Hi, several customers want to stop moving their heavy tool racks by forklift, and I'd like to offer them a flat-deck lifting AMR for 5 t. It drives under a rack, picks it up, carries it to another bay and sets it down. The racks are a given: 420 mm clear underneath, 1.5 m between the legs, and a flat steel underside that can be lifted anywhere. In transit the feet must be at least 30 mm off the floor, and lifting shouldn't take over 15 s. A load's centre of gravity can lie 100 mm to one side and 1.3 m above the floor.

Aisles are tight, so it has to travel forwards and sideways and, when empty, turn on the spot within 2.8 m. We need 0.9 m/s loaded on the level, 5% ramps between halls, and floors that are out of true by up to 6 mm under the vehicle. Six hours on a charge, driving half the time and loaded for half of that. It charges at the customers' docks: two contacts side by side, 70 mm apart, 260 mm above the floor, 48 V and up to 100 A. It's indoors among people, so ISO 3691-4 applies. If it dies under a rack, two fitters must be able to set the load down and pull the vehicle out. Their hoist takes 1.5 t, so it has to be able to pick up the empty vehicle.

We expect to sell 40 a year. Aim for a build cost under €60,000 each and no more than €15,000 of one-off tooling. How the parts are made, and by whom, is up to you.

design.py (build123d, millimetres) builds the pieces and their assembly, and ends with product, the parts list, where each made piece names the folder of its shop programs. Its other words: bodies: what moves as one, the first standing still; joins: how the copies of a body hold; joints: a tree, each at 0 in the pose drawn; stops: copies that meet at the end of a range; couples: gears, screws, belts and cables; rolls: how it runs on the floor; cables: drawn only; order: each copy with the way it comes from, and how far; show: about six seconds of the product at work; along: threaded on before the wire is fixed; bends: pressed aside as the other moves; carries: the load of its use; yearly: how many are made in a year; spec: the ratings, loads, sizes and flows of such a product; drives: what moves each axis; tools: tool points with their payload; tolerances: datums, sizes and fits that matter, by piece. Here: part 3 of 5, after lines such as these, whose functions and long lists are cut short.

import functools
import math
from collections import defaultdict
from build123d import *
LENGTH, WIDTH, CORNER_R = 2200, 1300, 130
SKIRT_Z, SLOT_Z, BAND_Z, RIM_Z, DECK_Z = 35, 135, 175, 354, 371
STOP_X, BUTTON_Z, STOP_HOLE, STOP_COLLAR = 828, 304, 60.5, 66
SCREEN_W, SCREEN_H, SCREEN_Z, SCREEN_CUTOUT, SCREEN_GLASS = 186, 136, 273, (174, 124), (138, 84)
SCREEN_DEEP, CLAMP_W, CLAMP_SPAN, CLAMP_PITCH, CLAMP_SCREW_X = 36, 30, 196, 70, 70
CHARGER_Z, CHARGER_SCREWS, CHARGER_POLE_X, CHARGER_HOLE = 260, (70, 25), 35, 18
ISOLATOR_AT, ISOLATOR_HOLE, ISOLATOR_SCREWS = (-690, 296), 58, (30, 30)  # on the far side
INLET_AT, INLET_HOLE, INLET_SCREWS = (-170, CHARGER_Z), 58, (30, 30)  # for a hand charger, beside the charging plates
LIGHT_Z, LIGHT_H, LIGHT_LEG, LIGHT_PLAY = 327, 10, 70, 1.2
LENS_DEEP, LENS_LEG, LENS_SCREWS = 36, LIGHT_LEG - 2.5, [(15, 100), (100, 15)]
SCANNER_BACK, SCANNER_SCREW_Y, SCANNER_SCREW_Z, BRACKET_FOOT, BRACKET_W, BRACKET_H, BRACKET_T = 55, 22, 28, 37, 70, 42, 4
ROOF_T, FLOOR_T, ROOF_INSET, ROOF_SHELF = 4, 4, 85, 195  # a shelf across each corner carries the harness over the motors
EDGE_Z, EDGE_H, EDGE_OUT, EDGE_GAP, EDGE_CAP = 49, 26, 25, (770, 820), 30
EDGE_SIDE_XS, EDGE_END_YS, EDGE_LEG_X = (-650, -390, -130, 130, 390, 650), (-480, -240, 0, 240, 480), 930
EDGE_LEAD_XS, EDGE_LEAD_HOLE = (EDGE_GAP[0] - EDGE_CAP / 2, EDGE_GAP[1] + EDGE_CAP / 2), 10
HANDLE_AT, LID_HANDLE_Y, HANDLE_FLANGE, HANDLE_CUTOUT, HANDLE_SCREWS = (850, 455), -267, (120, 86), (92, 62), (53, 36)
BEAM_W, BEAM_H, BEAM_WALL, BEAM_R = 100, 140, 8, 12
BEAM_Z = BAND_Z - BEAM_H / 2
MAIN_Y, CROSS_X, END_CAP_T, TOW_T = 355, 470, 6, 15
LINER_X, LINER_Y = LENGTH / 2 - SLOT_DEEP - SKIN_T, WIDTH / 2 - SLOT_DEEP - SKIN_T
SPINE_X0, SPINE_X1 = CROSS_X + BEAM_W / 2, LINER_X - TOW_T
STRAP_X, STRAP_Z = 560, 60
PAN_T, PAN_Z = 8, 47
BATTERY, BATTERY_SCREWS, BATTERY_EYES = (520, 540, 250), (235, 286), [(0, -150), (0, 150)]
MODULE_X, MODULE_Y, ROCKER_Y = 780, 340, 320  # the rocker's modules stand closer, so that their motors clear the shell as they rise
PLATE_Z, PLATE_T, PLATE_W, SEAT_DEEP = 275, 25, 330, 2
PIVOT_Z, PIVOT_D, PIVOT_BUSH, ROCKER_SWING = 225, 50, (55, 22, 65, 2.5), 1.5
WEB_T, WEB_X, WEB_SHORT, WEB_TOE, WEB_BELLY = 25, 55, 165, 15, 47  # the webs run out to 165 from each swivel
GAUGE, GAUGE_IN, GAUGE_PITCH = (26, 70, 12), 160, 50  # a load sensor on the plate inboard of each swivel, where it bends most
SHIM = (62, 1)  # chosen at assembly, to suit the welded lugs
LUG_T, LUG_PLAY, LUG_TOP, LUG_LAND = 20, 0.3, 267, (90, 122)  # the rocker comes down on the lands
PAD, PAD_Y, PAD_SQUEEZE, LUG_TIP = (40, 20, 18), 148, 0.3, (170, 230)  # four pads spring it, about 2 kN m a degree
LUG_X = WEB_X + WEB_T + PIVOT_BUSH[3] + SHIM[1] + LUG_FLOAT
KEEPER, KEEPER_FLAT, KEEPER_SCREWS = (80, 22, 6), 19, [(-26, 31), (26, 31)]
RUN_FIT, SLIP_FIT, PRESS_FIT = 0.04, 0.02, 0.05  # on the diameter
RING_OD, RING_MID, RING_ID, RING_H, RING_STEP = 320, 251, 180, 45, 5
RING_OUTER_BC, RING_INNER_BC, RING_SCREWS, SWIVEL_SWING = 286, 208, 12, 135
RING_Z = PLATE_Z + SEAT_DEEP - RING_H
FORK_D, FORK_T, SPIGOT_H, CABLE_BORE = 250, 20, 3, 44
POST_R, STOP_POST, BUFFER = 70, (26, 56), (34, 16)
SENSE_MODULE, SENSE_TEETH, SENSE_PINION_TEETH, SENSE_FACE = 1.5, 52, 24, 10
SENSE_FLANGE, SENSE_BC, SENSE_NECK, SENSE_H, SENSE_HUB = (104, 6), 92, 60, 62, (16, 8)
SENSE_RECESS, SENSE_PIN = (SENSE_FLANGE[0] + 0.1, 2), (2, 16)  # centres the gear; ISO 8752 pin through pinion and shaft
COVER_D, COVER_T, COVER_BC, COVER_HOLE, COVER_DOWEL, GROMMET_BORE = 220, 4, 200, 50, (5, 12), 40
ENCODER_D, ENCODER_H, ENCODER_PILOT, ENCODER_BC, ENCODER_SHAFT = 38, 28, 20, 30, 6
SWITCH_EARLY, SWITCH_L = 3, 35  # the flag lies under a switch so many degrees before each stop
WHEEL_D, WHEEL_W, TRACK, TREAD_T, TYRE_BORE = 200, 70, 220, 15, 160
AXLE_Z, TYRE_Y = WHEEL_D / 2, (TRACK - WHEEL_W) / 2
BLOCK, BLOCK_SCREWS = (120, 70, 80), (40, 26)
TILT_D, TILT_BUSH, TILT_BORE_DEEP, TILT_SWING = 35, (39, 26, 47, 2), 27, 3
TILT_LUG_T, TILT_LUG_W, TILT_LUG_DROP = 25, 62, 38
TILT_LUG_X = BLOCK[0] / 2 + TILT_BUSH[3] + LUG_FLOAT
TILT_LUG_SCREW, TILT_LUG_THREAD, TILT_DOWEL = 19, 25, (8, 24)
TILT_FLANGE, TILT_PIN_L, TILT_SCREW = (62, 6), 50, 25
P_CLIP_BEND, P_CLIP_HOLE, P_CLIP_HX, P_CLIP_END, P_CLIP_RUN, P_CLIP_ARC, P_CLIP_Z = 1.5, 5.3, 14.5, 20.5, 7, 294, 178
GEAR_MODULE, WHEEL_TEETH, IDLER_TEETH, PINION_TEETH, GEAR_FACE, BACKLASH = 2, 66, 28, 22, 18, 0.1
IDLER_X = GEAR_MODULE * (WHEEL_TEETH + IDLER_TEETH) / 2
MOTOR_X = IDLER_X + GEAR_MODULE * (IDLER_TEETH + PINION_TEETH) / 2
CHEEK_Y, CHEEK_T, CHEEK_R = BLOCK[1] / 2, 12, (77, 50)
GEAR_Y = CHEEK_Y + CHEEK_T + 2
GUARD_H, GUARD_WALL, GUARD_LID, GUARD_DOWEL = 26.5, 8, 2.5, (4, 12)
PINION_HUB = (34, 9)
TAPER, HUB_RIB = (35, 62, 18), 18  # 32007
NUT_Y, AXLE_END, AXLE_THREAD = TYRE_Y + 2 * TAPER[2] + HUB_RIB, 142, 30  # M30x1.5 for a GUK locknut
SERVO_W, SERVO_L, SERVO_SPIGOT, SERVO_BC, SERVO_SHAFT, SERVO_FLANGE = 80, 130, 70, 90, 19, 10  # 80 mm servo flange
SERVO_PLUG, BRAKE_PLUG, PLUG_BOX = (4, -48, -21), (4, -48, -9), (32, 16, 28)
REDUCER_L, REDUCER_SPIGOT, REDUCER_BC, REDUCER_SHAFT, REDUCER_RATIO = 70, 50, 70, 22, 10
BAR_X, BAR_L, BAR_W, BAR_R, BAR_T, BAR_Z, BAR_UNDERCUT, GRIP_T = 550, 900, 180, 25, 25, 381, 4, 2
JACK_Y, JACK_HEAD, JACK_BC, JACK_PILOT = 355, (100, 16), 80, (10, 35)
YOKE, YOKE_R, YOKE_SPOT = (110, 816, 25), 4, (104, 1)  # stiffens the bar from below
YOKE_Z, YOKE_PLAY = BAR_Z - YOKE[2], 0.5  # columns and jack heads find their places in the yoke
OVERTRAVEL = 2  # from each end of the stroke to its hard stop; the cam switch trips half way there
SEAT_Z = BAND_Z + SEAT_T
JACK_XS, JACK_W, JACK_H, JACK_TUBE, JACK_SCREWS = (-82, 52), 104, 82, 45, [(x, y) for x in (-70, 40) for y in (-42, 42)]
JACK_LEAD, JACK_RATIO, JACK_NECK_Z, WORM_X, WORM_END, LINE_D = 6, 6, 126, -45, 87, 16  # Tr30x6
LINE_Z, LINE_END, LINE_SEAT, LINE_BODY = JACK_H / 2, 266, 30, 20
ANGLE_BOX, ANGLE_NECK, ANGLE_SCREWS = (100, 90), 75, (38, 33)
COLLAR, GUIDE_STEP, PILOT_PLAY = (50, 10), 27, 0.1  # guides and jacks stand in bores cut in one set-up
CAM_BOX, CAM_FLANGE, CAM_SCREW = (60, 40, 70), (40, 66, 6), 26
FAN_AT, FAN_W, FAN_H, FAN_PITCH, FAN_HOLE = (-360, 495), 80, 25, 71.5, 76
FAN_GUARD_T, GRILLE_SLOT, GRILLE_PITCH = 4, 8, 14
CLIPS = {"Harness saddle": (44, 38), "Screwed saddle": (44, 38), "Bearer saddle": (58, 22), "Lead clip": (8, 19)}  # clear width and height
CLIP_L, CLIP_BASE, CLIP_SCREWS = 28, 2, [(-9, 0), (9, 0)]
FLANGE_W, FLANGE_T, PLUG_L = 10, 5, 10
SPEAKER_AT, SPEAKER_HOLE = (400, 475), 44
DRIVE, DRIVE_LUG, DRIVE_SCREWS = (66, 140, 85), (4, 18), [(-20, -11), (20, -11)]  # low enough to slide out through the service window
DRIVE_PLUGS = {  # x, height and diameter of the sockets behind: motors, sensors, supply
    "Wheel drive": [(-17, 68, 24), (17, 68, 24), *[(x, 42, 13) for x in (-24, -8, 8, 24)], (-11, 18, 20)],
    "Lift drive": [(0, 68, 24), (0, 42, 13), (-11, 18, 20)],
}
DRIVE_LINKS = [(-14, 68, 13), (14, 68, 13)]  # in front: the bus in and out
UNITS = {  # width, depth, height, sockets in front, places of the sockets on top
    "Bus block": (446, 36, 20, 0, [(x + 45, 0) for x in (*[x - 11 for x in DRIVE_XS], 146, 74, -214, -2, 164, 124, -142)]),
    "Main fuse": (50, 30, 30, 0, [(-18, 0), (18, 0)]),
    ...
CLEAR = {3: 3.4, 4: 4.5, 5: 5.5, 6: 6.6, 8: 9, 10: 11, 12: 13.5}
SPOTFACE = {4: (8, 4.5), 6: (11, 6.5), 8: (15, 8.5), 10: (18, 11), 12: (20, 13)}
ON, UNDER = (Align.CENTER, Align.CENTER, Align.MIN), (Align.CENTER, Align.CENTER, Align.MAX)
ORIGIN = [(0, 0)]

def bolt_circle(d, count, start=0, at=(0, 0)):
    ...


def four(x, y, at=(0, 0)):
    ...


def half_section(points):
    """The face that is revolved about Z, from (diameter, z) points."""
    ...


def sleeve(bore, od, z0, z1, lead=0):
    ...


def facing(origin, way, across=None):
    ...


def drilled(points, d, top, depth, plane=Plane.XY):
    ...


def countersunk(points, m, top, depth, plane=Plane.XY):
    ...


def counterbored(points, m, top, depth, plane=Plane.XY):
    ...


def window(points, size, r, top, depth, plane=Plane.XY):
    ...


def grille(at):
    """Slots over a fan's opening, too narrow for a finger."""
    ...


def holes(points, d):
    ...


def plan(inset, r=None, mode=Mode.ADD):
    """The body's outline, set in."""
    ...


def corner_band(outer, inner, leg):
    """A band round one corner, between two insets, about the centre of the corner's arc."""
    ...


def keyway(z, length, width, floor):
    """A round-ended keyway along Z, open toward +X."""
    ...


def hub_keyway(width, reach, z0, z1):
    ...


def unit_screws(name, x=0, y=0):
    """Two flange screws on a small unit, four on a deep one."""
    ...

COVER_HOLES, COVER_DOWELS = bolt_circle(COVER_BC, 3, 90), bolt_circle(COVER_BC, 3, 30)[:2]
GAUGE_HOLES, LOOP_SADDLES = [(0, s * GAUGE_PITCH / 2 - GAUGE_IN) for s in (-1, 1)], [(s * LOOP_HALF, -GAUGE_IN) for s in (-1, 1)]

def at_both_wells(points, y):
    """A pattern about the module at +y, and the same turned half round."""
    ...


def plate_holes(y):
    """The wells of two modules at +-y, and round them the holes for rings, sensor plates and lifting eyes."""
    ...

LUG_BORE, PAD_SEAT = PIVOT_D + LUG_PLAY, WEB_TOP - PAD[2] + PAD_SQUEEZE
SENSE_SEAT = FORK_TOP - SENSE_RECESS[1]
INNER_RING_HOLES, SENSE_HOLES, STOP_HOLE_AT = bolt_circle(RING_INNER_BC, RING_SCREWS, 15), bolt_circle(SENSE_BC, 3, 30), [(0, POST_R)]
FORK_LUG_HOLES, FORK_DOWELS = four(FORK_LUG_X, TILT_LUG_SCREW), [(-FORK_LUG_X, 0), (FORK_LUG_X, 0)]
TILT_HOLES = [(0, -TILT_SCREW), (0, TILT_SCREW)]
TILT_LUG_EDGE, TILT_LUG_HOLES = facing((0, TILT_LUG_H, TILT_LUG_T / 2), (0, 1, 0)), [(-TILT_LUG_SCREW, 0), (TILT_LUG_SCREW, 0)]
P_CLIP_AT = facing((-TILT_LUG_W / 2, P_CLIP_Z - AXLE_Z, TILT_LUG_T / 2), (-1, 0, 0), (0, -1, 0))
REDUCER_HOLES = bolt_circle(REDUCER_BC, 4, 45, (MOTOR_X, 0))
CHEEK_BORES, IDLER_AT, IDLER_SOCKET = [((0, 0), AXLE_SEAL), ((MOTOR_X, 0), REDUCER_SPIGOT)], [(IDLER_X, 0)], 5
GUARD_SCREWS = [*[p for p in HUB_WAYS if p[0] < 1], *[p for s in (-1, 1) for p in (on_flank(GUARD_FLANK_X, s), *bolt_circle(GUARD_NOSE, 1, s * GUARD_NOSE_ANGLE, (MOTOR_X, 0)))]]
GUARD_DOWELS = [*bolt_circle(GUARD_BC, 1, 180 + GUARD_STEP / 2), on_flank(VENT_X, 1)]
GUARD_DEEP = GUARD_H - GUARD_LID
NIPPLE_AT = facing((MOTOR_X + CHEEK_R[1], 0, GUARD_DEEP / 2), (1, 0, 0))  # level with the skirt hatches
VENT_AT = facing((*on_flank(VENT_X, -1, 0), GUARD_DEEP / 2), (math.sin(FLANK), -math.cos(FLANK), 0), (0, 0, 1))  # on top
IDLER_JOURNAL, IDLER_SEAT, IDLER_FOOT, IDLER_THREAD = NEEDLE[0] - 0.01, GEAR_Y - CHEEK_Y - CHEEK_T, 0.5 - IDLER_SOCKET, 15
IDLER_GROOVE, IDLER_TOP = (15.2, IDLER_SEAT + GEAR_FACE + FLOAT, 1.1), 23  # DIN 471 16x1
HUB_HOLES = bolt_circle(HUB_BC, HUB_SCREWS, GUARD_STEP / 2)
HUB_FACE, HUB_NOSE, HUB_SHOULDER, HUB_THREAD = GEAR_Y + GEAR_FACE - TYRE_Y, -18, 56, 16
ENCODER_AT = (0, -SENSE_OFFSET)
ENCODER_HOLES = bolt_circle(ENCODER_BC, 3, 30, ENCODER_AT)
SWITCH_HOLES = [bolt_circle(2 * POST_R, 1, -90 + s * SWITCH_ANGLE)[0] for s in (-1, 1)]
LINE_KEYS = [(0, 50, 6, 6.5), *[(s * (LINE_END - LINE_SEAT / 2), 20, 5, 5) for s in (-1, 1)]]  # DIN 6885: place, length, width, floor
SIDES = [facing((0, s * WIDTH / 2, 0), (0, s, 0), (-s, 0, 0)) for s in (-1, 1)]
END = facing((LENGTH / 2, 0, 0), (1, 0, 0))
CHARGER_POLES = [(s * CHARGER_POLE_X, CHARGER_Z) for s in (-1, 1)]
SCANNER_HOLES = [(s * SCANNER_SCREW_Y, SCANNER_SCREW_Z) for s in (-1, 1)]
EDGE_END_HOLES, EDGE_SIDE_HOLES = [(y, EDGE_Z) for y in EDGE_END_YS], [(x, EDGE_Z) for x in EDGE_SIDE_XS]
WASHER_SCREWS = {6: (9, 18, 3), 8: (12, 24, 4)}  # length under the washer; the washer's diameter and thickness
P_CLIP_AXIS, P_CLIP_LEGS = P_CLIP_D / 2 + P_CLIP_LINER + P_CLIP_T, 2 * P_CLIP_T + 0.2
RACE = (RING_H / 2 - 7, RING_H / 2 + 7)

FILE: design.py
OUTER_RING_HOLES, RING_THREAD = bolt_circle(RING_OUTER_BC, RING_SCREWS, 15), 32


def make_slewing_outer():
    with BuildPart() as ring:
        revolve(half_section([(RING_MID + 1, RING_STEP), (RING_OD, RING_STEP), (RING_OD, RING_H - 1), (RING_OD - 2, RING_H), (RING_MID + 1, RING_H), (RING_MID + 1, RACE[1]),
                              (RING_MID + 15, RING_H / 2), (RING_MID + 1, RACE[0])]), Axis.Z)
        drilled(OUTER_RING_HOLES, 12, RING_H, RING_THREAD)
        with Locations(facing((0, RING_OD / 2 - 1, RING_H / 2), (0, 1, 0)).location):
            Cylinder(4, 12, align=ON)  # grease nipple
    return ring.part


def make_slewing_inner():
    with BuildPart() as ring:
        revolve(half_section([(RING_ID, 0), (RING_MID - 1, 0), (RING_MID - 1, RACE[0] - 0.97), (RING_MID + 14.94, RING_H / 2), (RING_MID - 1, RACE[1] + 0.97), (RING_MID - 1, RING_H - RING_STEP),
                              (RING_ID, RING_H - RING_STEP)]), Axis.Z)
        counterbored(INNER_RING_HOLES, 12, RING_H - RING_STEP, RING_H)
    return ring.part


SERVO_HOLES = bolt_circle(SERVO_BC, 4, 45)
ROTOR = [(0, -118), (12, -118), (12, -80), (44, -80), (44, -20), (SERVO_SHAFT, -20), (SERVO_SHAFT, 32), (0, 32)]


def room_for(profile):
    """The hollow in which a bought unit's rotor runs."""
    middle = (min(z for d, z in profile if d == max(p[0] for p in profile)) + max(z for d, z in profile if d == max(p[0] for p in profile))) / 2
    return half_section([(d + 0.06 if d else 0, z + math.copysign(0.03, z - middle)) for d, z in profile])

def make_servo():
    """Flange, stator, brake and encoder cap, with a hybrid socket and one for the brake."""
    with BuildPart() as servo:
        with BuildSketch():
            RectangleRounded(SERVO_W, SERVO_W, 6)
        extrude(amount=-SERVO_FLANGE)
        with BuildSketch(Plane.XY.offset(-SERVO_FLANGE)):
            Rectangle(SERVO_W, SERVO_W)
            with Locations(*four(SERVO_W / 2, SERVO_W / 2)):
                RectangleRounded(29, 29, 6, mode=Mode.SUBTRACT)
        extrude(amount=-65)
        Cylinder(38, 105, align=UNDER)
        Cylinder(30, SERVO_L, align=UNDER)
        Cylinder(SERVO_SPIGOT / 2 - 0.01, 3, align=ON)
        with Locations((*SERVO_PLUG[:2], SERVO_PLUG[2] - 10)):
            Box(*PLUG_BOX, align=(Align.MIN, Align.CENTER, Align.MIN))
        drilled(SERVO_HOLES, CLEAR[6], 0, SERVO_FLANGE)
        revolve(room_for(ROTOR), Axis.Z, mode=Mode.SUBTRACT)
    return servo.part


def make_servo_rotor():
    with BuildPart() as rotor:
        revolve(half_section(ROTOR), Axis.Z)
        with Locations((0, 0, 8)):
            Box(12, 6, 22, align=(Align.MIN, Align.CENTER, Align.MIN))  # key
    return rotor.part


INPUT = [(0, 4), (30, 4), (30, 10), (34, 10), (34, 34), (12, 34), (12, 45.5), (0, 45.5)]  # from the servo's face
GEAR_SEAT = GEAR_Y - CHEEK_Y
CLIP_GROOVE, OUTPUT_STEP = (21, GEAR_SEAT + GEAR_FACE, 1.3), GEAR_SEAT - PINION_HUB[1]  # DIN 471 22x1.2
OUTPUT = [(0, -24), (56, -24), (56, -10), (28, -10), (28, OUTPUT_STEP), (REDUCER_SHAFT, OUTPUT_STEP), (REDUCER_SHAFT, 34.5), (REDUCER_SHAFT - 1, 35), (0, 35)]
OUTPUT_KEY = ((OUTPUT_STEP + CLIP_GROOVE[1]) / 2, 25, 6, 7.5)


def servo_adaptor(plane):
    """Cuts the spigot, the threads and the input's room into the face that takes the servo."""
    back = Plane(plane.origin, plane.x_dir, -plane.z_dir)
    drilled(ORIGIN, SERVO_SPIGOT, 0, 4, back)
    drilled(SERVO_HOLES, 6, 0, 14, back)
    revolve(plane.location * room_for(INPUT), Axis(plane.origin, plane.z_dir), mode=Mode.SUBTRACT)


def make_reducer_input():
    with BuildPart() as hub:
        revolve(half_section(INPUT), Axis.Z)
        drilled(ORIGIN, SERVO_SHAFT, 33, 30)
        hub_keyway(6, 12.3, 4, 31)
    return hub.part


def make_planetary_case():
    with BuildPart() as case:
        Cylinder(SERVO_W / 2 - 0.5, REDUCER_L, align=UNDER)
        with BuildSketch(Plane.XY.offset(-REDUCER_L)):
            RectangleRounded(SERVO_W, SERVO_W, 6)
        extrude(amount=25)
        Cylinder(REDUCER_SPIGOT / 2 - 0.01, 4, align=ON)
        drilled(bolt_circle(REDUCER_BC, 4, 45), 6, 0, 14)
        servo_adaptor(Plane.XY.offset(-REDUCER_L))
        revolve(room_for(OUTPUT), Axis.Z, mode=Mode.SUBTRACT)
    return case.part


def make_planetary_output():
    with BuildPart() as shaft:
        revolve(half_section(OUTPUT), Axis.Z)
        revolve(half_section(sleeve(CLIP_GROOVE[0], 30, CLIP_GROOVE[1], CLIP_GROOVE[1] + CLIP_GROOVE[2])), Axis.Z, mode=Mode.SUBTRACT)
        keyway(*OUTPUT_KEY)
    return shaft.part


HOLLOW = [(0, -ANGLE_BOX[1] / 2), (35, -ANGLE_BOX[1] / 2), (35, -12), (58, -12), (58, 12), (35, 12), (35, ANGLE_BOX[1] / 2), (0, ANGLE_BOX[1] / 2)]
ALONG_Y = facing((0, 0, 0), (0, 1, 0), (0, 0, 1))  # keys lie on top
ANGLE_INPUT = facing((-ANGLE_NECK, 0, 0), (1, 0, 0), (0, -1, 0))


def make_angle_case():
    with BuildPart() as case:
        Box(*ANGLE_BOX, JACK_H)
        fillet(case.edges().filter_by(Axis.Z), 5)
        with BuildSketch(ANGLE_INPUT):
            RectangleRounded(SERVO_W, SERVO_W, 6)
        extrude(amount=ANGLE_NECK - ANGLE_BOX[0] / 2)
        drilled(four(*ANGLE_SCREWS), CLEAR[8], JACK_H / 2, JACK_H)
        servo_adaptor(ANGLE_INPUT)
        revolve(ALONG_Y.location * room_for(HOLLOW), Axis.Y, mode=Mode.SUBTRACT)
    return case.part


def make_angle_output():
    with BuildPart() as hollow:
        revolve(half_section(HOLLOW), Axis.Z)
        drilled(ORIGIN, LINE_BODY, ANGLE_BOX[1] / 2, ANGLE_BOX[1])
        hub_keyway(6.06, 12.8, -ANGLE_BOX[1] / 2, ANGLE_BOX[1] / 2)  # DIN 6885 D10 for a 20 shaft
    return hollow.part


JACK_SCREW_D, JACK_DROP, JACK_SHOULDER_Z = 30, 42, JACK_NECK_Z + OVERTRAVEL
WORM_HALF = [(27, 20), (20, 20), (20, WORM_END - LINE_SEAT), (LINE_D - SLIP_FIT, WORM_END - LINE_SEAT), (LINE_D - SLIP_FIT, WORM_END), (0, WORM_END)]
WORM = [*[(d, -z) for d, z in reversed(WORM_HALF)], *WORM_HALF]
WORM_KEY_Z = WORM_END - LINE_SEAT / 2
NUT = [(0, -20), (44, -20), (44, -12), (62, -12), (62, 12), (44, 12), (44, 20), (0, 20)]
WORM_AT = Pos(WORM_X, 0, LINE_Z) * ALONG_Y.location
JACK_SIDES = [facing((WORM_X, s * JACK_W / 2, LINE_Z), (0, s, 0), (-s, 0, 0)) for s in (-1, 1)]
CAM_HOLES, CAM_PLUG = [(0, -CAM_SCREW), (0, CAM_SCREW)], (0, CAM_BOX[1] / 2 + PLUG_L, CAM_BOX[2] - 15)
CAM_HUB = [(0, 5), (26, 5), (26, 20), (32, 20), (32, 28), (26, 28), (26, 40), (0, 40)]


def make_jack_housing():
    with BuildPart() as housing:
        with BuildSketch():
            with Locations((sum(JACK_XS) / 2, 0)):
                RectangleRounded(JACK_XS[1] - JACK_XS[0], JACK_W, 8)
        extrude(amount=JACK_H)
        Cylinder(35, JACK_H + 10, align=ON)  # thrust bearing cap
        Cylinder(23, JACK_NECK_Z, align=ON)  # guide neck with wiper
        Cylinder(JACK_TUBE / 2, JACK_DROP + OVERTRAVEL + 3, align=UNDER)
        drilled(ORIGIN, JACK_SCREW_D + 0.08, JACK_NECK_Z, JACK_SHOULDER_Z + JACK_DROP + 1)
        drilled(JACK_SCREWS, CLEAR[10], JACK_H, JACK_H)
        for side in JACK_SIDES:
            drilled(CAM_HOLES, 5, 0, 10, side)
        revolve(Pos(0, 0, LINE_Z) * room_for(NUT), Axis.Z, mode=Mode.SUBTRACT)
        revolve(WORM_AT * room_for(WORM), Axis(WORM_AT.position, (0, 1, 0)), mode=Mode.SUBTRACT)
    return housing.part


HEAD_Z, PILOT_D = YOKE_Z + YOKE_SPOT[1] - SEAT_Z, JACK_PILOT[0] - PILOT_PLAY


def make_jack_screw():
    with BuildPart() as screw:
        revolve(half_section([(0, -JACK_DROP), (JACK_SCREW_D, -JACK_DROP), (JACK_SCREW_D, JACK_SHOULDER_Z), (46, JACK_SHOULDER_Z), (46, HEAD_Z - JACK_HEAD[1]), (JACK_HEAD[0], HEAD_Z - JACK_HEAD[1]),
                              (JACK_HEAD[0], HEAD_Z), (PILOT_D, HEAD_Z), (PILOT_D, HEAD_Z + JACK_PILOT[1] - 1), (PILOT_D - 2, HEAD_Z + JACK_PILOT[1]), (0, HEAD_Z + JACK_PILOT[1])]), Axis.Z)
        drilled(bolt_circle(JACK_BC, 4), 10, HEAD_Z, JACK_HEAD[1])
    return screw.part


def make_jack_nut():
    with BuildPart() as nut:
        revolve(half_section(NUT), Axis.Z)
        Hole(JACK_SCREW_D / 2 + 0.04)
    return nut.part


def make_jack_worm():
    with BuildPart() as worm:
        revolve(half_section(WORM), Axis.Z)
        for side in (-1, 1):
            keyway(side * WORM_KEY_Z, *LINE_KEYS[1][1:])
    return worm.part


def make_cam_switch():
    """Sits on a jack's free shaft end and counts its turns."""
    with BuildPart() as case:
        with BuildSketch():
            RectangleRounded(*CAM_BOX[:2], 4)
        extrude(amount=CAM_BOX[2])
        with BuildSketch():
            RectangleRounded(*CAM_FLANGE[:2], 4)
        extrude(amount=CAM_FLANGE[2])
        with Locations(facing(CAM_PLUG, (0, 1, 0)).location):
            Cylinder(6.5, PLUG_L, align=UNDER)
        drilled(CAM_HOLES, CLEAR[5], CAM_FLANGE[2], CAM_FLANGE[2])
        drilled(ORIGIN, 24, 5, 5)
        revolve(room_for(CAM_HUB), Axis.Z, mode=Mode.SUBTRACT)
    return case.part


def make_cam_switch_hub():
    with BuildPart() as hub:
        revolve(half_section(CAM_HUB), Axis.Z)
        drilled(ORIGIN, LINE_D, 37, 32)
        hub_keyway(5, 10.3, 5, 35)
    return hub.part


COUPLING_L = JACK_Y - WORM_END - LINE_END + 2 * LINE_SEAT


def make_coupling():
    with BuildPart() as coupling:
        Cylinder(20, COUPLING_L)
        revolve(half_section(sleeve(37, 40, -6, 6)), Axis.Z, mode=Mode.SUBTRACT)  # spider
        Hole(LINE_D / 2)
        hub_keyway(5, 10.3, -COUPLING_L / 2, COUPLING_L / 2)
    return coupling.part


ENCODER_DROP = 27
SPINDLE = [(0, -ENCODER_DROP), (ENCODER_SHAFT - SLIP_FIT, -ENCODER_DROP), (ENCODER_SHAFT - SLIP_FIT, 12), (24, 12), (24, 16), (0, 16)]


def make_encoder():
    with BuildPart() as case:
        Cylinder(ENCODER_D / 2, ENCODER_H, align=ON)
        Cylinder((ENCODER_PILOT - SLIP_FIT) / 2, 3, align=UNDER)
        Cylinder(5, ENCODER_H + 5, align=ON)
        drilled(bolt_circle(ENCODER_BC, 3, 30), 3, 6, 6)
        revolve(room_for(SPINDLE), Axis.Z, mode=Mode.SUBTRACT)
    return case.part


def make_encoder_shaft():
    with BuildPart() as shaft:
        revolve(half_section(SPINDLE), Axis.Z)
        drilled([(0, SENSE_HUB[1] / 2 - ENCODER_DROP)], SENSE_PIN[0], ENCODER_SHAFT / 2, ENCODER_SHAFT, Plane.YZ)
    return shaft.part


def make_limit_switch():
    with BuildPart() as switch:
        Cylinder(6, SWITCH_L - 5, align=ON)
        Cylinder(4.5, SWITCH_L, align=ON)
    return switch.part


def unit_sockets(name):
    """Mouth and direction of each socket: first those in front (+y), in rows from the top, then those on top."""
    w, d, h, front, top = UNITS[name]
    columns = min(front, int(w // 22)) or 1
    rows = [((k % columns - (columns - 1) / 2) * 22, d / 2 + PLUG_L, h - 12 - 16 * (k // columns)) for k in range(front)]
    return [(p, (0, 1, 0)) for p in rows] + [((x, y, h + PLUG_L), (0, 0, 1)) for x, y in top]


def make_unit(name):
    """A cased unit on two mounting flanges, with keyed plugs in its sockets."""
    w, d, h = UNITS[name][:3]
    with BuildPart() as unit:
        Box(w, d, h, align=ON)
        fillet(unit.edges().filter_by(Axis.Z), 2)
        Box(w + 2 * FLANGE_W, d, FLANGE_T, align=ON)
        drilled(unit_screws(name), CLEAR[4], FLANGE_T, FLANGE_T)
        for mouth, way in unit_sockets(name):
            with Locations(facing(mouth, way).location):
                Cylinder(6.5, PLUG_L, align=UNDER)
        if name in ("Computer", "Brake resistor"):
            with Locations(*[(0, y, h) for y in (range(-18, 54, 12) if name == "Computer" else range(-180, 170, 12))]):
                Box(w - 8, 6, 16, mode=Mode.SUBTRACT)  # cooling fins
        if name == "Brake release":
            with Locations(*[facing((x, d / 2, h - 14), (0, 1, 0)).location for x in (-14, 14)]):
                Cylinder(10, PLUG_L, align=ON)  # key switch and service socket, behind the service panel
        if name == "Speaker":
            Cone(SPEAKER_HOLE / 2, 8, 8, align=ON, mode=Mode.SUBTRACT)  # sounds down through the tray
    return unit.part


def drive_sockets(name):
    """Mouth, direction and diameter of each socket: first those behind, then the two in front."""
    return [((x, s * (DRIVE[1] / 2 + PLUG_L), z), (0, s, 0), d) for s, plugs in ((-1, DRIVE_PLUGS[name]), (1, DRIVE_LINKS)) for x, z, d in plugs]


DRIVE_FRONT = facing((0, DRIVE[1] / 2, 0), (0, 1, 0), (-1, 0, 0))


def make_drive(name):
    """Lies on the rack, held by a lug in front; its plugs behind are reached through the deck hatch."""
    w, d, h = DRIVE
    with BuildPart() as drive:
        Box(w, d, h, align=ON)
        with Locations((0, d / 2, 0)):
            Box(w, *DRIVE_LUG, align=(Align.CENTER, Align.MAX, Align.MAX))
        drilled(DRIVE_SCREWS, CLEAR[4], 0, DRIVE_LUG[0], DRIVE_FRONT)
        for mouth, way, plug in drive_sockets(name):
            with Locations(facing(mouth, way).location):
                Cylinder(plug / 2, PLUG_L, align=UNDER)
        with Locations(*[(0, y, h) for y in range(-60, 61, 12)]):
            Box(w - 8, 6, 16, mode=Mode.SUBTRACT)  # cooling fins
    return drive.part


BATTERY_PLUG_Z, BATTERY_PLUGS = 220, [(214, 1), (74, 1), (-140, 1), (-201, -1)]  # x and side of plus, minus, data and the on/off input
BATTERY_SOCKETS = [((x, s * (BATTERY[1] / 2 + PLUG_L), BATTERY_PLUG_Z), (0, s, 0)) for x, s in BATTERY_PLUGS]


def make_battery():
    with BuildPart() as battery:
        Box(*BATTERY, align=ON)
        fillet(battery.edges().filter_by(Axis.Z), 10)
        with Locations(*[(s * BATTERY_SCREWS[0], 0, 0) for s in (-1, 1)]):
            Box(50, 2 * BATTERY_SCREWS[1] + 28, 8, align=ON)
        drilled(four(*BATTERY_SCREWS), CLEAR[8], 8, 8)
        drilled(BATTERY_EYES, 10, BATTERY[2], 20)
        with Locations(*[facing(*socket).location for socket in BATTERY_SOCKETS]):
            Cylinder(11, PLUG_L, align=UNDER)
    return battery.part


def make_fan():
    with BuildPart() as fan:
        with BuildSketch():
            RectangleRounded(FAN_W, FAN_W, 4)
            holes(four(FAN_PITCH / 2, FAN_PITCH / 2), CLEAR[4])
            holes(ORIGIN, FAN_HOLE)
        extrude(amount=FAN_H)
        Cylinder(16, FAN_H - 3, align=ON)
        with PolarLocations(0, 2, 0, 180):
            Box(FAN_W - 1, 4, 3, align=ON)
        with Locations(*[Rot(0, 0, 360 * k / 7) * Pos(25, 0, 13) * Rot(40, 0, 0) for k in range(7)]):
            Box(22, 16, 1.2)
    return fan.part


def make_fan_guard():
    with BuildPart() as guard:
        with BuildSketch():
            RectangleRounded(FAN_W, FAN_W, 4)
            holes(four(FAN_PITCH / 2, FAN_PITCH / 2), CLEAR[4])
            grille((0, 0))
        extrude(amount=FAN_GUARD_T)
    return guard.part


def make_clip(name, screwed=False):
    """An adhesive or screwed base with a latched loop; the cables pass along X."""
    w, h = CLIPS[name]
    with BuildPart() as clip:
        Box(CLIP_L, w + 2 * CLIP_BASE, CLIP_BASE, align=ON)
        with BuildSketch(Plane.YZ):
            with Locations((0, h / 2 + CLIP_BASE)):
                RectangleRounded(w + 2 * CLIP_BASE, h + 2 * CLIP_BASE, 2)
                RectangleRounded(w, h, 1, mode=Mode.SUBTRACT)
        extrude(amount=4, both=True)
        if screwed:
            drilled(CLIP_SCREWS, CLEAR[4], CLIP_BASE, CLIP_BASE)
    return clip.part


def make_grommet(bore, hole, t):
    with BuildPart() as grommet:
        revolve(half_section([(bore, -t), (hole - 0.6, -t), (hole + 0.6, 1 - t), (hole + 0.6, 0), (hole + 5, 0), (hole + 5, 2), (bore, 2)]), Axis.Z)
    return grommet.part


INLET_FLANGE, INLET_DEEP = (76, 76, 10), 36
INLET_STUDS = [(x, y, -INLET_DEEP - PLUG_L) for x, y in ((0, 16), (14, -8), (-14, -8))]  # plus, minus, pilot contact


def make_charge_inlet():
    """Finger-proof contacts under a sprung lid, which stands within the safety edge's outline."""
    with BuildPart() as inlet:
        with BuildSketch():
            RectangleRounded(*INLET_FLANGE[:2], 6)
        extrude(amount=INLET_FLANGE[2])
        Cylinder(INLET_HOLE / 2 - 1, INLET_DEEP, align=UNDER)
        Cylinder(INLET_HOLE / 2 + 1, 2 * INLET_FLANGE[2], align=ON)
        with Locations(*INLET_STUDS):
            Cylinder(8, PLUG_L, align=ON)
        drilled(four(*INLET_SCREWS), 5, 9, 9)
    return inlet.part


ISOLATOR_FLANGE, ISOLATOR_DEEP = (76, 76, 10), 56
ISOLATOR_STUDS = [(s * 14, 0, -ISOLATOR_DEEP - PLUG_L) for s in (-1, 1)]  # battery, load


def make_isolator():
    """Its handle takes a padlock when off, and stands within the safety edge's outline."""
    with BuildPart() as switch:
        with BuildSketch():
            RectangleRounded(*ISOLATOR_FLANGE[:2], 6)
        extrude(amount=ISOLATOR_FLANGE[2])
        Cylinder(ISOLATOR_HOLE / 2 - 1, ISOLATOR_DEEP, align=UNDER)
        with BuildSketch(Plane.XY.offset(ISOLATOR_FLANGE[2])):
            SlotOverall(60, 14, rotation=90)
        extrude(amount=13)
        with Locations(Pos(0, 20, 17) * Rot(0, 90, 0)):
            Cylinder(3.5, 14, mode=Mode.SUBTRACT)
        with Locations(*ISOLATOR_STUDS):
            Cylinder(8, PLUG_L, align=ON)
        drilled(four(*ISOLATOR_SCREWS), 5, 9, 9)
    return switch.part


SCANNER_PLUGS = [(-35, s * 12, 49 + PLUG_L) for s in (-1, 1)]  # supply and stop outputs; Ethernet


def make_scanner():
    """Hangs upside down, its hood in the slot and its display in the notch."""
    with BuildPart() as scanner:
        with BuildSketch(Plane.XY.offset(1)):
            Circle(47)
            Rectangle(SCANNER_BACK, 94, align=(Align.MAX, Align.CENTER))
        extrude(amount=48)
        revolve(half_section([(0, -39), (62, -39), (66, -36), (79, -8), (79, 1), (0, 1)]), Axis.Z)
        with Locations(*SCANNER_PLUGS):
            Cylinder(7, PLUG_L, align=UNDER)
        with Locations(Rot(0, 0, -22) * Pos(47, 0, 22)):
            Box(5, 24, 14, mode=Mode.SUBTRACT)  # display
        drilled(SCANNER_HOLES, 5, 10 - SCANNER_BACK, 10, Plane.YZ)
    return scanner.part


SCREEN_THREADS = four(CLAMP_SCREW_X, CLAMP_PITCH / 2)


def make_screen():
    with BuildPart() as screen:
        with BuildSketch():
            RectangleRounded(SCREEN_W, SCREEN_H, 3)
        extrude(amount=4)
        with BuildSketch():
            RectangleRounded(SCREEN_CUTOUT[0] - 1, SCREEN_CUTOUT[1] - 1, 2)
        extrude(amount=-SCREEN_DEEP)
        window(ORIGIN, [v + 1 for v in SCREEN_GLASS], 1, 4, 2)
        drilled(SCREEN_THREADS, 4, 10 - SCREEN_DEEP, 10)
        with Locations((0, 0, -SCREEN_DEEP)):
            Cylinder(6.5, PLUG_L, align=UNDER)
    return screen.part


def make_screen_glass():
    with BuildPart() as glass:
        with BuildSketch():
            RectangleRounded(*SCREEN_GLASS, 1)
        extrude(amount=1.2)
    return glass.part


SHROUD_D, SHROUD_DEEP, STOP_DEEP = 60, 30, 78  # M60x1.5


def make_stop_shroud():
    """Sunk collar with the contact blocks behind it."""
    with BuildPart() as shroud:
        revolve(half_section([(0, -SHROUD_DEEP - 3), (SHROUD_D, -SHROUD_DEEP - 3), (SHROUD_D, 0), (STOP_COLLAR, 0), (STOP_COLLAR - 2, 2), (55, 2), (55, -SHROUD_DEEP), (0, -SHROUD_DEEP)]), Axis.Z)
        with Locations((0, 0, -SHROUD_DEEP - 3)):
            Box(30, 40, STOP_DEEP - SHROUD_DEEP - 3, align=UNDER)
    return shroud.part


def make_stop_head():
    with BuildPart() as head:
        revolve(half_section([(0, -SHROUD_DEEP), (29, -SHROUD_DEEP), (29, -12), (40, -10), (40, 6), (0, 6)]), Axis.Z)
        fillet(head.edges().group_by(Axis.Z)[-1], 6)
    return head.part


BUTTON_DEEP = 38


def make_push_button():
    with BuildPart() as button:
        revolve(half_section([(0, -BUTTON_DEEP), (18, -BUTTON_DEEP), (18, -20), (22, -20), (22, 0), (28, 0), (26, 2), (20, 2), (20, 1), (19, 1), (19, 2), (0, 2)]), Axis.Z)
    return button.part


ANTENNA = (36, 148, 10)


def make_antenna():
    with BuildPart() as antenna:
        with BuildSketch():
            RectangleRounded(*ANTENNA[:2], 4)
        extrude(amount=-ANTENNA[2])
    return antenna.part


def make_charging_block():
    with BuildPart() as block:
        with BuildSketch():
            RectangleRounded(160, 70, 6)
        extrude(amount=12)
        window([(x, 0) for x, _ in CHARGER_POLES], (50, 40), 3, 12, 4)
        with Locations(*[(x, 0) for x, _ in CHARGER_POLES]):
            Cylinder(8, 12, align=UNDER)
        drilled([(x, 0) for x, _ in CHARGER_POLES], 8, 12, 24)
        drilled(four(*CHARGER_SCREWS), 5, 10, 10)
    return block.part


def make_charging_plate():
    with BuildPart() as plate:
        with BuildSketch(Plane.XY.offset(8)):
            RectangleRounded(50, 40, 3)
        extrude(amount=5)
        with Locations((0, 0, 8)):
            Cylinder(4, 28, align=UNDER)
        with Locations((0, 0, -12)):
            Cylinder(7, 6, align=UNDER)  # terminal nut
    return plate.part


def make_led_strip():
    with BuildPart() as strip:
        extrude(corner_band(LENS_DEEP, LENS_DEEP + 2, LENS_LEG - 2), LIGHT_H - 2)
    return strip.part


def make_deck_handle():
    """A pan with its bail folded flat."""
    with BuildPart() as handle:
        with BuildSketch():
            RectangleRounded(*HANDLE_FLANGE, 6)
        extrude(amount=2)
        with BuildSketch():
            RectangleRounded(HANDLE_CUTOUT[0] - 1, HANDLE_CUTOUT[1] - 1, 6)
        extrude(amount=-18)
        window(ORIGIN, (HANDLE_CUTOUT[0] - 5, HANDLE_CUTOUT[1] - 5), 4, 2, 18)
        with BuildSketch(Plane.XY.offset(-7)):
            RectangleRounded(70, 44, 12)
            RectangleRounded(56, 30, 6, mode=Mode.SUBTRACT)
            with Locations((0, 22)):
                Rectangle(30, 14)
        extrude(amount=7)
        countersunk(four(*HANDLE_SCREWS), 3, 2, 2)
    return handle.part


EDGE_THREAD = 12


def edge_cap(x, y, s):
    """A moulded end cap on the face at y, standing out toward s."""
    with BuildSketch(facing((x, y, EDGE_Z), (s, 0, 0), (0, s, 0))) as cap:
        RectangleRounded(2 * EDGE_OUT + 2, EDGE_H + 2, EDGE_H / 2 - 2)
        Rectangle(2 * EDGE_OUT, 2 * EDGE_H, align=(Align.MIN, Align.CENTER), mode=Mode.INTERSECT)
    extrude(cap.sketch, EDGE_CAP / 2, both=True)


def make_end_edge():
    with BuildPart() as edge:
        with BuildSketch(Plane.XY.offset(EDGE_Z)):
            plan(-EDGE_OUT)
        extrude(amount=EDGE_H / 2, both=True)
        fillet(edge.edges().filter_by(Plane.XY), EDGE_H / 2 - 1)
        with BuildSketch():
            plan(0)
            with Locations((EDGE_GAP[1], 0)):
                Rectangle(LENGTH, 2 * WIDTH, align=(Align.MAX, Align.CENTER))
        extrude(amount=SLOT_Z, mode=Mode.SUBTRACT)
        for s in (-1, 1):
            edge_cap(EDGE_LEAD_XS[1], s * WIDTH / 2, s)
        drilled(EDGE_END_HOLES, 5, EDGE_THREAD, EDGE_THREAD, END)
        for side, s in zip(SIDES, (1, -1)):
            drilled([(s * EDGE_LEG_X, EDGE_Z)], 5, EDGE_THREAD, EDGE_THREAD, side)
    return edge.part


def make_side_edge():
    with BuildPart() as edge:
        with Locations((0, -EDGE_OUT / 2, EDGE_Z)):
            Box(2 * EDGE_GAP[0], EDGE_OUT, EDGE_H)
        fillet(edge.edges().filter_by(Axis.X).group_by(Axis.Y)[0], EDGE_H / 2 - 1)
        for s in (-1, 1):
            edge_cap(s * EDGE_LEAD_XS[0], 0, -1)
        drilled(EDGE_SIDE_HOLES, 5, EDGE_THREAD, EDGE_THREAD, Plane.XZ)
    return edge.part


def make_strap():
    """Its tail trails on the floor."""
    with BuildPart() as strap:
        with BuildSketch():
            with Locations((0, 12)):
                Rectangle(24, STRAP_Z + 12, align=(Align.CENTER, Align.MAX))
            holes(ORIGIN, CLEAR[6])
        extrude(amount=4)
        with Locations((0, 2 - STRAP_Z, 0)):
            Box(24, 4, 30, align=ON)
    return strap.part


# ---------------------------------------------------------------- Where each copy stands, and how it gets there

PLACES, BODIES, SCREWS = defaultdict(list), defaultdict(list, frame=[]), {}
JOINS, JOINTS, COUPLES, STOPS_AT, DRIVES, ORDER, ROLLING, BENDS = [], [], [], [], [], [], [], []
UP, DOWN, FLIP, HALF_TURNS = (0, 0, 1), (0, 0, -1), Rot(180, 0, 0), (Rot(0, 0, 0), Rot(0, 0, 180))
# Every screw and plain nut goes in with medium threadlocker; those that bear on plastics take one that is safe for them.
# Socket screws in steel are of grade 10.9, tightened to 14 N m (M6), 34 (M8), 68 (M10) and 115 (M12).
# In the 4 mm walls of the drive rack and the slot floors, and with the head on aluminium, they take 6 N m (M6) and 15 (M8). An antistatic strap is only squeezed by 0.5.
STANDARDS = {"Cap": "ISO4762", "Flush": "ISO10642", "Button": "ISO7380", "Set": "ISO4026"}


def point(frame, p=(0, 0, 0)):
    return [round(v, 3) for v in (frame * Pos(*p)).position]


def toward(frame, way=UP):
    return [round(v, 5) + 0 for v in (frame * Pos(*way)).position - frame.position]


def frame_at(origin, way, across=None):
    return facing(origin, way, across).location


def place(name, where, body="frame"):
    PLACES[name].append(where)
    BODIES[body].append(copy := f"{name}-{len(PLACES[name])}")
    return copy


def put(steps, copies, where, travel, way=UP):
    steps.append({"put": list(copies), "from": toward(where, way), "travel": travel})


def fit(steps, name, where, travel, way=UP, body="frame", **joins):
    """Places one copy, puts it in along its own axis, and joins it: weld=[...], press=[...]."""
    copy = place(name, where, body)
    if steps:
        put(steps, [copy], where, travel, way)
    else:
        steps.append({"put": [copy]})
    JOINS.extend([copy, other, how] for how, others in joins.items() for other in others)
    return copy


def fit_unit(steps, parts, where, travel, way=UP):
    """Puts the parts of one bought unit in together."""
    copies = [place(*part) for part in parts]
    if steps:
        put(steps, copies, where, travel, way)
    else:
        steps.append({"put": copies})
    return copies


def fit_each(steps, name, where, points, z, travel, way=UP, body="frame"):
    copies = [place(name, where * Pos(x, y, z), body) for x, y in points]
    put(steps, copies, where, travel, way)
    return copies


def screw(steps, kind, m, length, where, points, z, body="frame", room=2):
    SCREWS[name := f"{kind} screw M{m}x{length}"] = f"{STANDARDS[kind]} M{m}x{length}"
    return fit_each(steps, name, where, points, z, length + room, UP, body)


def washer_screw(steps, m, where, points, z):
    return fit_each(steps, f"Washer screw M{m}", where, points, z, WASHER_SCREWS[m][0] + 2)


def fit_saddle(steps, name, where, travel=10, body="frame"):
    fit(steps, name, where, travel, UP, body)
    screw(steps, "Button", 4, 8, where, CLIP_SCREWS, CLIP_BASE, body)


def from_inside(steps, copies, where):
    """The last step comes from the middle of the shell, and then along its own axis."""
    x, y, _ = point(where)
    steps[-1] = {"put": copies, "path": [toward(where, (0, 0, 10)), [round(-x / 4, 1), round(-y / 4, 1), 0]]}


def group(name):
    return {"group": name, "steps": []}


def bring(steps, built, where, travel, way=UP):
    steps.append(built)
    put(steps, ["@" + built["group"]], where, travel, way)


def hinge(name, on, where, way=UP, swing=None, **more):
    JOINTS.append({"name": name, "type": "hinge", "on": on, "moves": name, "at": point(where), "axis": list(way), **({"range": [-swing, swing]} if swing else {}), **more})


def press_cover_dowels(steps, plate, at, y, body):
    """They go in before the slewing rings, while an anvil still reaches the plate's underside."""
    for p in at_both_wells(COVER_DOWELS, y):
        fit(steps, "Cover dowel", at * Pos(*p, PLATE_T - COVER_DOWEL[1] / 2), 10, UP, body, press=[plate])

def lay_frame():
    """Two main beams and two cross members round the battery bay, with a spine toward each end."""
    ends, mains = [], []
    for turn in HALF_TURNS:
        cross = fit(ORDER, "Cross member", turn * Pos(CROSS_X, 0, BEAM_Z) * Rot(0, 0, 90), 200, (0, -1, 0), weld=mains)
        if not mains:
            mains = [fit(ORDER, "Main beam", Pos(0, s * MAIN_Y, BEAM_Z), 200, weld=[cross]) for s in (-1, 1)]
            pan = fit(ORDER, "Battery floor", Pos(0, 0, PAN_Z), 200, weld=[*mains, cross])
        else:
            JOINS.append([pan, cross, "weld"])
        ends.append((turn, cross))
    spines = []
    for turn, cross in ends:
        spines.append(spine := fit(ORDER, "Spine", turn * Pos(SPINE_X0, 0, BEAM_Z), 200, weld=[cross]))
        fit(ORDER, "Lift seat", turn * Pos(BAR_X, 0, BAND_Z), 100, weld=[cross])
        for station, beam in ((Pos(CROSS_X, LINER_Y), cross), (Pos(CROSS_X, -LINER_Y) * Rot(0, 0, 180), cross), (Pos(LINER_X, 0) * Rot(0, 0, -90), spine)):
            name, t = ("Tow plate", TOW_T) if beam == spine else ("End cap", END_CAP_T)
            cap = fit(ORDER, name, turn * station * frame_at((0, -t, BEAM_Z), (0, 1, 0), (-1, 0, 0)), 50, weld=[beam])
            fit(ORDER, "Outrigger", turn * station * Pos(0, 0, SLOT_Z - FLOOR_T) * Rot(0, 180, 0), 80, (0, 1, 0), weld=[cap])
    across = lambda x, offset, turn: Pos(x, 0, PIVOT_Z) * turn * frame_at((offset, 0, 0), (1, 0, 0))
    front, rear = Pos(-MODULE_X, 0, PLATE_Z), Pos(MODULE_X, 0, PLATE_Z)
    webs = [fit(ORDER, "Bolster web", across(-MODULE_X, WEB_X, turn), 150, (0, 1, 0), weld=[spines[1]]) for turn in HALF_TURNS]
    lugs = [fit(ORDER, "Rocker lug", across(MODULE_X, LUG_X, turn), 150, (0, 1, 0), weld=[spines[0]]) for turn in HALF_TURNS]
    bolster = fit(ORDER, "Module plate", front, 60, weld=webs)
    press_cover_dowels(ORDER, bolster, front, MODULE_Y, "frame")
    rocker = group("rocker")
    plate = fit(rocker["steps"], "Rocker plate", rear, 0, UP, "rocker")
    webs = [fit(rocker["steps"], "Rocker web", across(MODULE_X, WEB_X, turn), 30, (0, -1, 0), "rocker", weld=[plate]) for turn in HALF_TURNS]
    press_cover_dowels(rocker["steps"], plate, rear, ROCKER_Y, "rocker")
    for turn, web, lug in zip(HALF_TURNS, webs, lugs):
        fit(rocker["steps"], "Rocker bush", across(MODULE_X, WEB_X + WEB_T, turn), 30, UP, "rocker", press=[web])
        for y in (-PAD_Y, PAD_Y):
            BENDS.append([fit(ORDER, "Rocker pad", across(MODULE_X, LUG_X + LUG_T / 2, turn) * frame_at((y, PAD_SEAT, 0), (0, 1, 0)), 30, glue=[lug]), plate])
    bring(ORDER, rocker, Pos(), 150)
    for turn in HALF_TURNS:
        fit(ORDER, "Rocker shim", across(MODULE_X, LUG_X - SHIM[1], turn), 220, (1, 0, 0))
    pivot = across(MODULE_X, 0, HALF_TURNS[0])
    fit(ORDER, "Rocker pin", pivot, 240)
    fit(ORDER, "Keeper", pivot * Pos(0, 0, LUG_X + LUG_T), 7.5, (0, 1, 0))
    ORDER[-1] = {"put": ORDER[-1]["put"], "path": [[0, 0, 7.5], [80, 0, 0]]}
    screw(ORDER, "Cap", 6, 16, pivot, KEEPER_SCREWS, LUG_X + LUG_T + KEEPER[2])
    hinge("rocker", "frame", pivot, (1, 0, 0), ROCKER_SWING, holds_by="load")  # follows the floor
    STOPS_AT.extend({"joint": "rocker", "at": s * ROCKER_SWING, "between": [plate, lug]} for s, lug in zip((1, -1), lugs))
    for at, y, body in ((front, MODULE_Y, "frame"), (rear, ROCKER_Y, "rocker")):
        fit_each(ORDER, "Lifting eye", at, plate_holes(y)[3], PLATE_T, 20, UP, body)
    for turn in HALF_TURNS:
        fit(ORDER, "Antistatic strap", at := turn * frame_at((STRAP_X, -BEAM_W / 2, STRAP_Z), (0, -1, 0)), 20)
        screw(ORDER, "Cap", 6, 12, at, ORIGIN, 4)
    return {"frame": bolster, "rocker": plate}


def fit_servo(steps, face, rotor):
    parts = fit_unit(steps, [("Servo motor", face, rotor[0]), ("Servo rotor", face, rotor[1])], face, 50, DOWN)
    screw(steps, "Cap", 6, 20, face * FLIP, SERVO_HOLES, SERVO_FLANGE, rotor[0])
    return parts


def lay_wheel_drive(steps, side, carrier, name):
    """Servo, planetary, three gears and the wheel of one side; z runs outward along the axle."""
    wheel, idler, pinion, rotor = (f"{part} {name}" for part in ("wheel", "idler", "pinion", "rotor"))
    output, stud = side * Pos(MOTOR_X, 0, CHEEK_Y), side * Pos(IDLER_X, 0, CHEEK_Y + CHEEK_T)
    face, motor = output * Pos(0, 0, -REDUCER_L), group(f"gearmotor {name}")
    _, sun, shaft = fit_unit(motor["steps"], [("Planetary case", output, carrier), ("Planetary input", face, rotor), ("Planetary output", output, pinion)], output, 0)
    servo = fit_servo(motor["steps"], face, (carrier, rotor))
    bring(steps, motor, output, 240, DOWN)
    screw(steps, "Cap", 6, 16, side, REDUCER_HOLES, CHEEK_Y + CHEEK_T - SPOTFACE[6][1], carrier)
    fit(steps, "Pinion key", output * frame_at((OUTPUT_KEY[3], 0, OUTPUT_KEY[0]), (1, 0, 0), UP), 10, UP, pinion)
    pinion_gear = fit(steps, "Pinion", output * Pos(0, 0, GEAR_SEAT), 35, UP, pinion, press=[shaft])
    fit(steps, "Pinion circlip", output * Pos(0, 0, CLIP_GROOVE[1] + 0.05), 10, UP, pinion, snap=[shaft])  # both circlips are opened with pliers
    built, seat = group(idler), stud * Pos(0, 0, IDLER_SEAT) * Rot(0, 0, 180 / IDLER_TEETH)
    idler_gear = fit(built["steps"], "Idler", seat * Pos(0, 0, 0.05), 0, UP, idler)
    cup, _ = fit_unit(built["steps"], [("Needle cup", seat * Pos(0, 0, 0.3), idler), ("Needle cage", seat * Pos(0, 0, 0.3), carrier)], seat, 20)
    JOINS.append([cup, idler_gear, "press"])
    bring(steps, built, seat, 30)
    fit(steps, "Idler washer", stud * Pos(0, 0, IDLER_GROOVE[1] - 1), 10, UP, carrier)
    fit(steps, "Idler circlip", stud * Pos(0, 0, IDLER_GROOVE[1] + 0.05), 10, UP, carrier, snap=[f"Idler pin-{len(PLACES['Idler'])}"])
    built, rim, cheek = group(wheel), side * Pos(0, 0, TYRE_Y), side * Pos(0, 0, CHEEK_Y + CHEEK_T)
    hub = fit(built["steps"], "Wheel hub", rim, 0, UP, wheel)
    band, tread = fit_unit(built["steps"], [("Tyre band", rim, wheel), ("Tread", rim, wheel)], rim, 80)
    JOINS.append([band, hub, "press"])
    for at in (rim * Pos(0, 0, TAPER[2]) * FLIP, rim * Pos(0, 0, TAPER[2] + HUB_RIB)):
        cup, _ = fit_unit(built["steps"], [("Wheel bearing cup", at, wheel), ("Wheel bearing cone", at, carrier)], at, 45)  # the cone follows the pressed cup
        JOINS.append([cup, hub, "press"])
    fit(built["steps"], "Hub seal", rim * Pos(0, 0, HUB_NOSE + 1), 15, DOWN, wheel, press=[hub])
    case = group(f"gear case {name}")  # goes on with the wheel, caught between hub and gear
    guard = fit(case["steps"], "Gear guard", cheek, 0, UP, carrier)
    fit(case["steps"], "Case seal", cheek * Pos(0, 0, GUARD_DEEP), 40, DOWN, carrier, press=[guard])
    fit(case["steps"], "Grease nipple", cheek * NIPPLE_AT.location, 10, UP, carrier)
    fit(case["steps"], "Breather", cheek * VENT_AT.location, 10, UP, carrier)
    bring(built["steps"], case, rim, 40, DOWN)
    gear = fit(built["steps"], "Wheel gear", back := rim * Pos(0, 0, HUB_FACE) * FLIP, 25, UP, wheel)
    screw(built["steps"], "Cap", 6, 25, back, HUB_HOLES, GEAR_FACE - SPOTFACE[6][1], wheel)
    bring(steps, built, rim, 110)
    screw(steps, "Cap", 4, 35, cheek, GUARD_SCREWS, GUARD_H, carrier, room=WHEEL_W + 5)
    fit(steps, "Wheel locknut", side * Pos(0, 0, NUT_Y), 25, UP, carrier)
    fit(steps, "Hub cap", rim * Pos(0, 0, WHEEL_W - 7), 15, UP, wheel, press=[hub])
    for joint, at in ((wheel, rim), (idler, stud), (pinion, output), (rotor, face)):
        hinge(joint, carrier, at, (0, 1, 0))
    COUPLES.extend([{"follows": idler, "drive": wheel, "ratio": -WHEEL_TEETH / IDLER_TEETH, "between": [idler_gear, gear]},
                    {"follows": pinion, "drive": idler, "ratio": -IDLER_TEETH / PINION_TEETH, "between": [pinion_gear, idler_gear]},
                    {"follows": rotor, "drive": pinion, "ratio": REDUCER_RATIO, "between": [sun, shaft], "unit": True}])
    DRIVES.append({"joint": wheel, "by": servo, "rated": 64, "peak": 150, "speed": 600, "brake": True})  # 2.4 N m x 30 x 0.9; the drive limits the peak to the planetary's 50 N m
    ROLLING.append([wheel, tread])


def lay_module(name, at, host, plate):
    """One twin-wheel module under its slewing ring, and the sensors over it."""
    swivel, carrier, sensor = (f"{part} {name}" for part in ("swivel", "tilt", "encoder"))
    module, fork = group(f"module {name}"), group(f"fork {name}")
    steps, centre, ring = module["steps"], at * Pos(0, 0, AXLE_Z), at * Pos(0, 0, RING_Z)
    sides, ends = [centre * turn * frame_at((0, 0, 0), (0, 1, 0)) for turn in HALF_TURNS], [centre * turn * frame_at((0, 0, 0), (1, 0, 0)) for turn in HALF_TURNS]
    block = fit(steps, "Axle block", centre, 0, UP, carrier)
    fit(steps, "Axle", sides[0], 200, UP, carrier, press=[block])
    cheeks = []
    for side, end in zip(sides, ends):
        fit(steps, "Tilt bush", end * Pos(0, 0, BLOCK[0] / 2), 35, UP, carrier, press=[block])
    for side in sides:
        cheek, back = group(f"side plate {name} {len(cheeks) + 1}"), side * Pos(0, 0, CHEEK_Y)
        cheeks.append(fit(cheek["steps"], "Side plate", back, 0, UP, carrier))
        for p in GUARD_DOWELS:
            fit(cheek["steps"], "Guard dowel", back * Pos(*p, CHEEK_T - GUARD_DOWEL[1] / 2), 10, UP, carrier, press=cheeks[-1:])
        fit(cheek["steps"], "Idler pin", back * Pos(IDLER_X, 0, CHEEK_T), 20, UP, carrier)
        screw(cheek["steps"], "Flush", 8, 20, back * FLIP, IDLER_AT, 0, carrier)
        bring(steps, cheek, side, 120)
        screw(steps, "Flush", 8, 25, side, four(*BLOCK_SCREWS), CHEEK_Y + CHEEK_T, carrier)
    lugs = []
    for end in ends:
        hanger = group(f"tilt lug {name} {len(lugs) + 1}")
        lugs.append(lug := fit(hanger["steps"], "Tilt lug", end * Pos(0, 0, TILT_LUG_X), 0, UP, swivel))
        fit(hanger["steps"], "Lug dowel", end * Pos(0, 0, TILT_LUG_X) * TILT_LUG_EDGE.location * Pos(0, 0, -TILT_DOWEL[1] / 2), 20, UP, swivel, press=[lug])
        fit(hanger["steps"], "Tilt pin", end * Pos(0, 0, TILT_LUG_X + TILT_LUG_T), 60, UP, swivel)
        screw(hanger["steps"], "Cap", 6, 16, end, TILT_HOLES, TILT_LUG_X + TILT_LUG_T + TILT_FLANGE[1], swivel)
        clip = end * Pos(0, 0, TILT_LUG_X) * P_CLIP_AT.location
        fit_unit(hanger["steps"], [("P-clip band", clip, swivel), ("P-clip liner", clip, swivel)], clip, 10)
        screw(hanger["steps"], "Cap", 5, 10, clip, [(P_CLIP_HX, 0)], P_CLIP_LEGS, swivel)
        bring(steps, hanger, end, 120)
    disc = fit(fork["steps"], "Swivel plate", ring * Pos(0, 0, -FORK_T), 0, UP, swivel)
    post = fit(fork["steps"], "Stop post", foot := ring * Pos(*STOP_HOLE_AT[0], SPIGOT_H), 20, UP, swivel, weld=[disc])
    bring(steps, fork, at, 40)
    screw(steps, "Cap", 12, 45, ring, FORK_LUG_HOLES, SPIGOT_H, swivel)
    for side in sides:
        lay_wheel_drive(steps, side, carrier, f"{name} {'left' if toward(side)[1] < 0 else 'right'}")
    fit_unit(steps, [("Slewing ring outer", ring, host), ("Slewing ring inner", ring, swivel)], ring, 50)
    screw(steps, "Cap", 12, 45, ring, INNER_RING_HOLES, RING_H - RING_STEP - SPOTFACE[12][1], swivel)
    gear = fit(steps, "Swivel gear", top := ring * Pos(0, 0, SENSE_SEAT - FORK_T), 60, UP, swivel)
    screw(steps, "Cap", 5, 16, top, SENSE_HOLES, SENSE_FLANGE[1], swivel)
    buffer = fit(steps, "Stop buffer", foot * Pos(0, 0, STOP_POST[1] - BUFFER[1]), 25, UP, swivel, glue=[post])
    bring(ORDER, module, at, 300, DOWN)
    screw(ORDER, "Cap", 12, 50, at, OUTER_RING_HOLES, PLATE_Z + PLATE_T, host)
    cover, lid = group(f"sensors {name}"), at * Pos(0, 0, PLATE_Z + PLATE_T)
    sheet = fit(cover["steps"], "Sensor plate", lid, 0, UP, host)
    fit(cover["steps"], "Swivel grommet", lid * Pos(0, 0, COVER_T), 10, UP, host, press=[sheet])
    flange = lid * Pos(*ENCODER_AT, COVER_T)
    fit_unit(cover["steps"], [("Swivel encoder", flange, host), ("Encoder shaft", flange * (clock := Rot(0, 0, 180 / SENSE_PINION_TEETH)), sensor)], flange, 40)
    screw(cover["steps"], "Cap", 3, 8, lid * FLIP, [(x, -y) for x, y in ENCODER_HOLES], 0, host)
    pinion = fit(cover["steps"], "Encoder pinion", mesh := top * Pos(*ENCODER_AT, SENSE_H - SENSE_FACE) * clock, 25, DOWN, sensor)
    fit(cover["steps"], "Pinion pin", mesh * Plane.YZ.location * Pos(0, -SENSE_HUB[1] / 2, SENSE_PIN[1] / 2), 20, UP, sensor, press=[pinion])
    for p in SWITCH_HOLES:
        fit(cover["steps"], "Limit switch", lid * Pos(*p, -1), 40, UP, host)
        fit(cover["steps"], "Switch nut", lid * Pos(*p, COVER_T), 40, UP, host)
    bring(ORDER, cover, at, 50)
    screw(ORDER, "Cap", 5, 12, lid, COVER_HOLES, COVER_T, host)
    fit(ORDER, "Load sensor", lid * Pos(0, -GAUGE_IN), 10, UP, host)
    screw(ORDER, "Cap", 6, 20, lid, GAUGE_HOLES, GAUGE[2], host)
    for p in LOOP_SADDLES:
        fit_saddle(ORDER, "Screwed saddle", lid * Pos(*p) * Rot(0, 0, 90), body=host)
    hinge(swivel, host, ring, UP, SWIVEL_SWING, holds_by="load")  # its two wheels steer it and their brakes hold it
    hinge(carrier, swivel, centre, (1, 0, 0), TILT_SWING, holds_by="load")  # follows the floor
    hinge(sensor, host, flange)
    COUPLES.append({"follows": sensor, "drive": swivel, "ratio": -SENSE_TEETH / SENSE_PINION_TEETH, "between": [pinion, gear]})
    for s in (-1, 1):
        STOPS_AT.append({"joint": swivel, "at": s * SWIVEL_SWING, "between": [buffer, plate]})
        k = 0 if s * toward(sides[0])[1] > 0 else 1
        STOPS_AT.append({"joint": carrier, "at": s * TILT_SWING, "between": [cheeks[k], disc]})
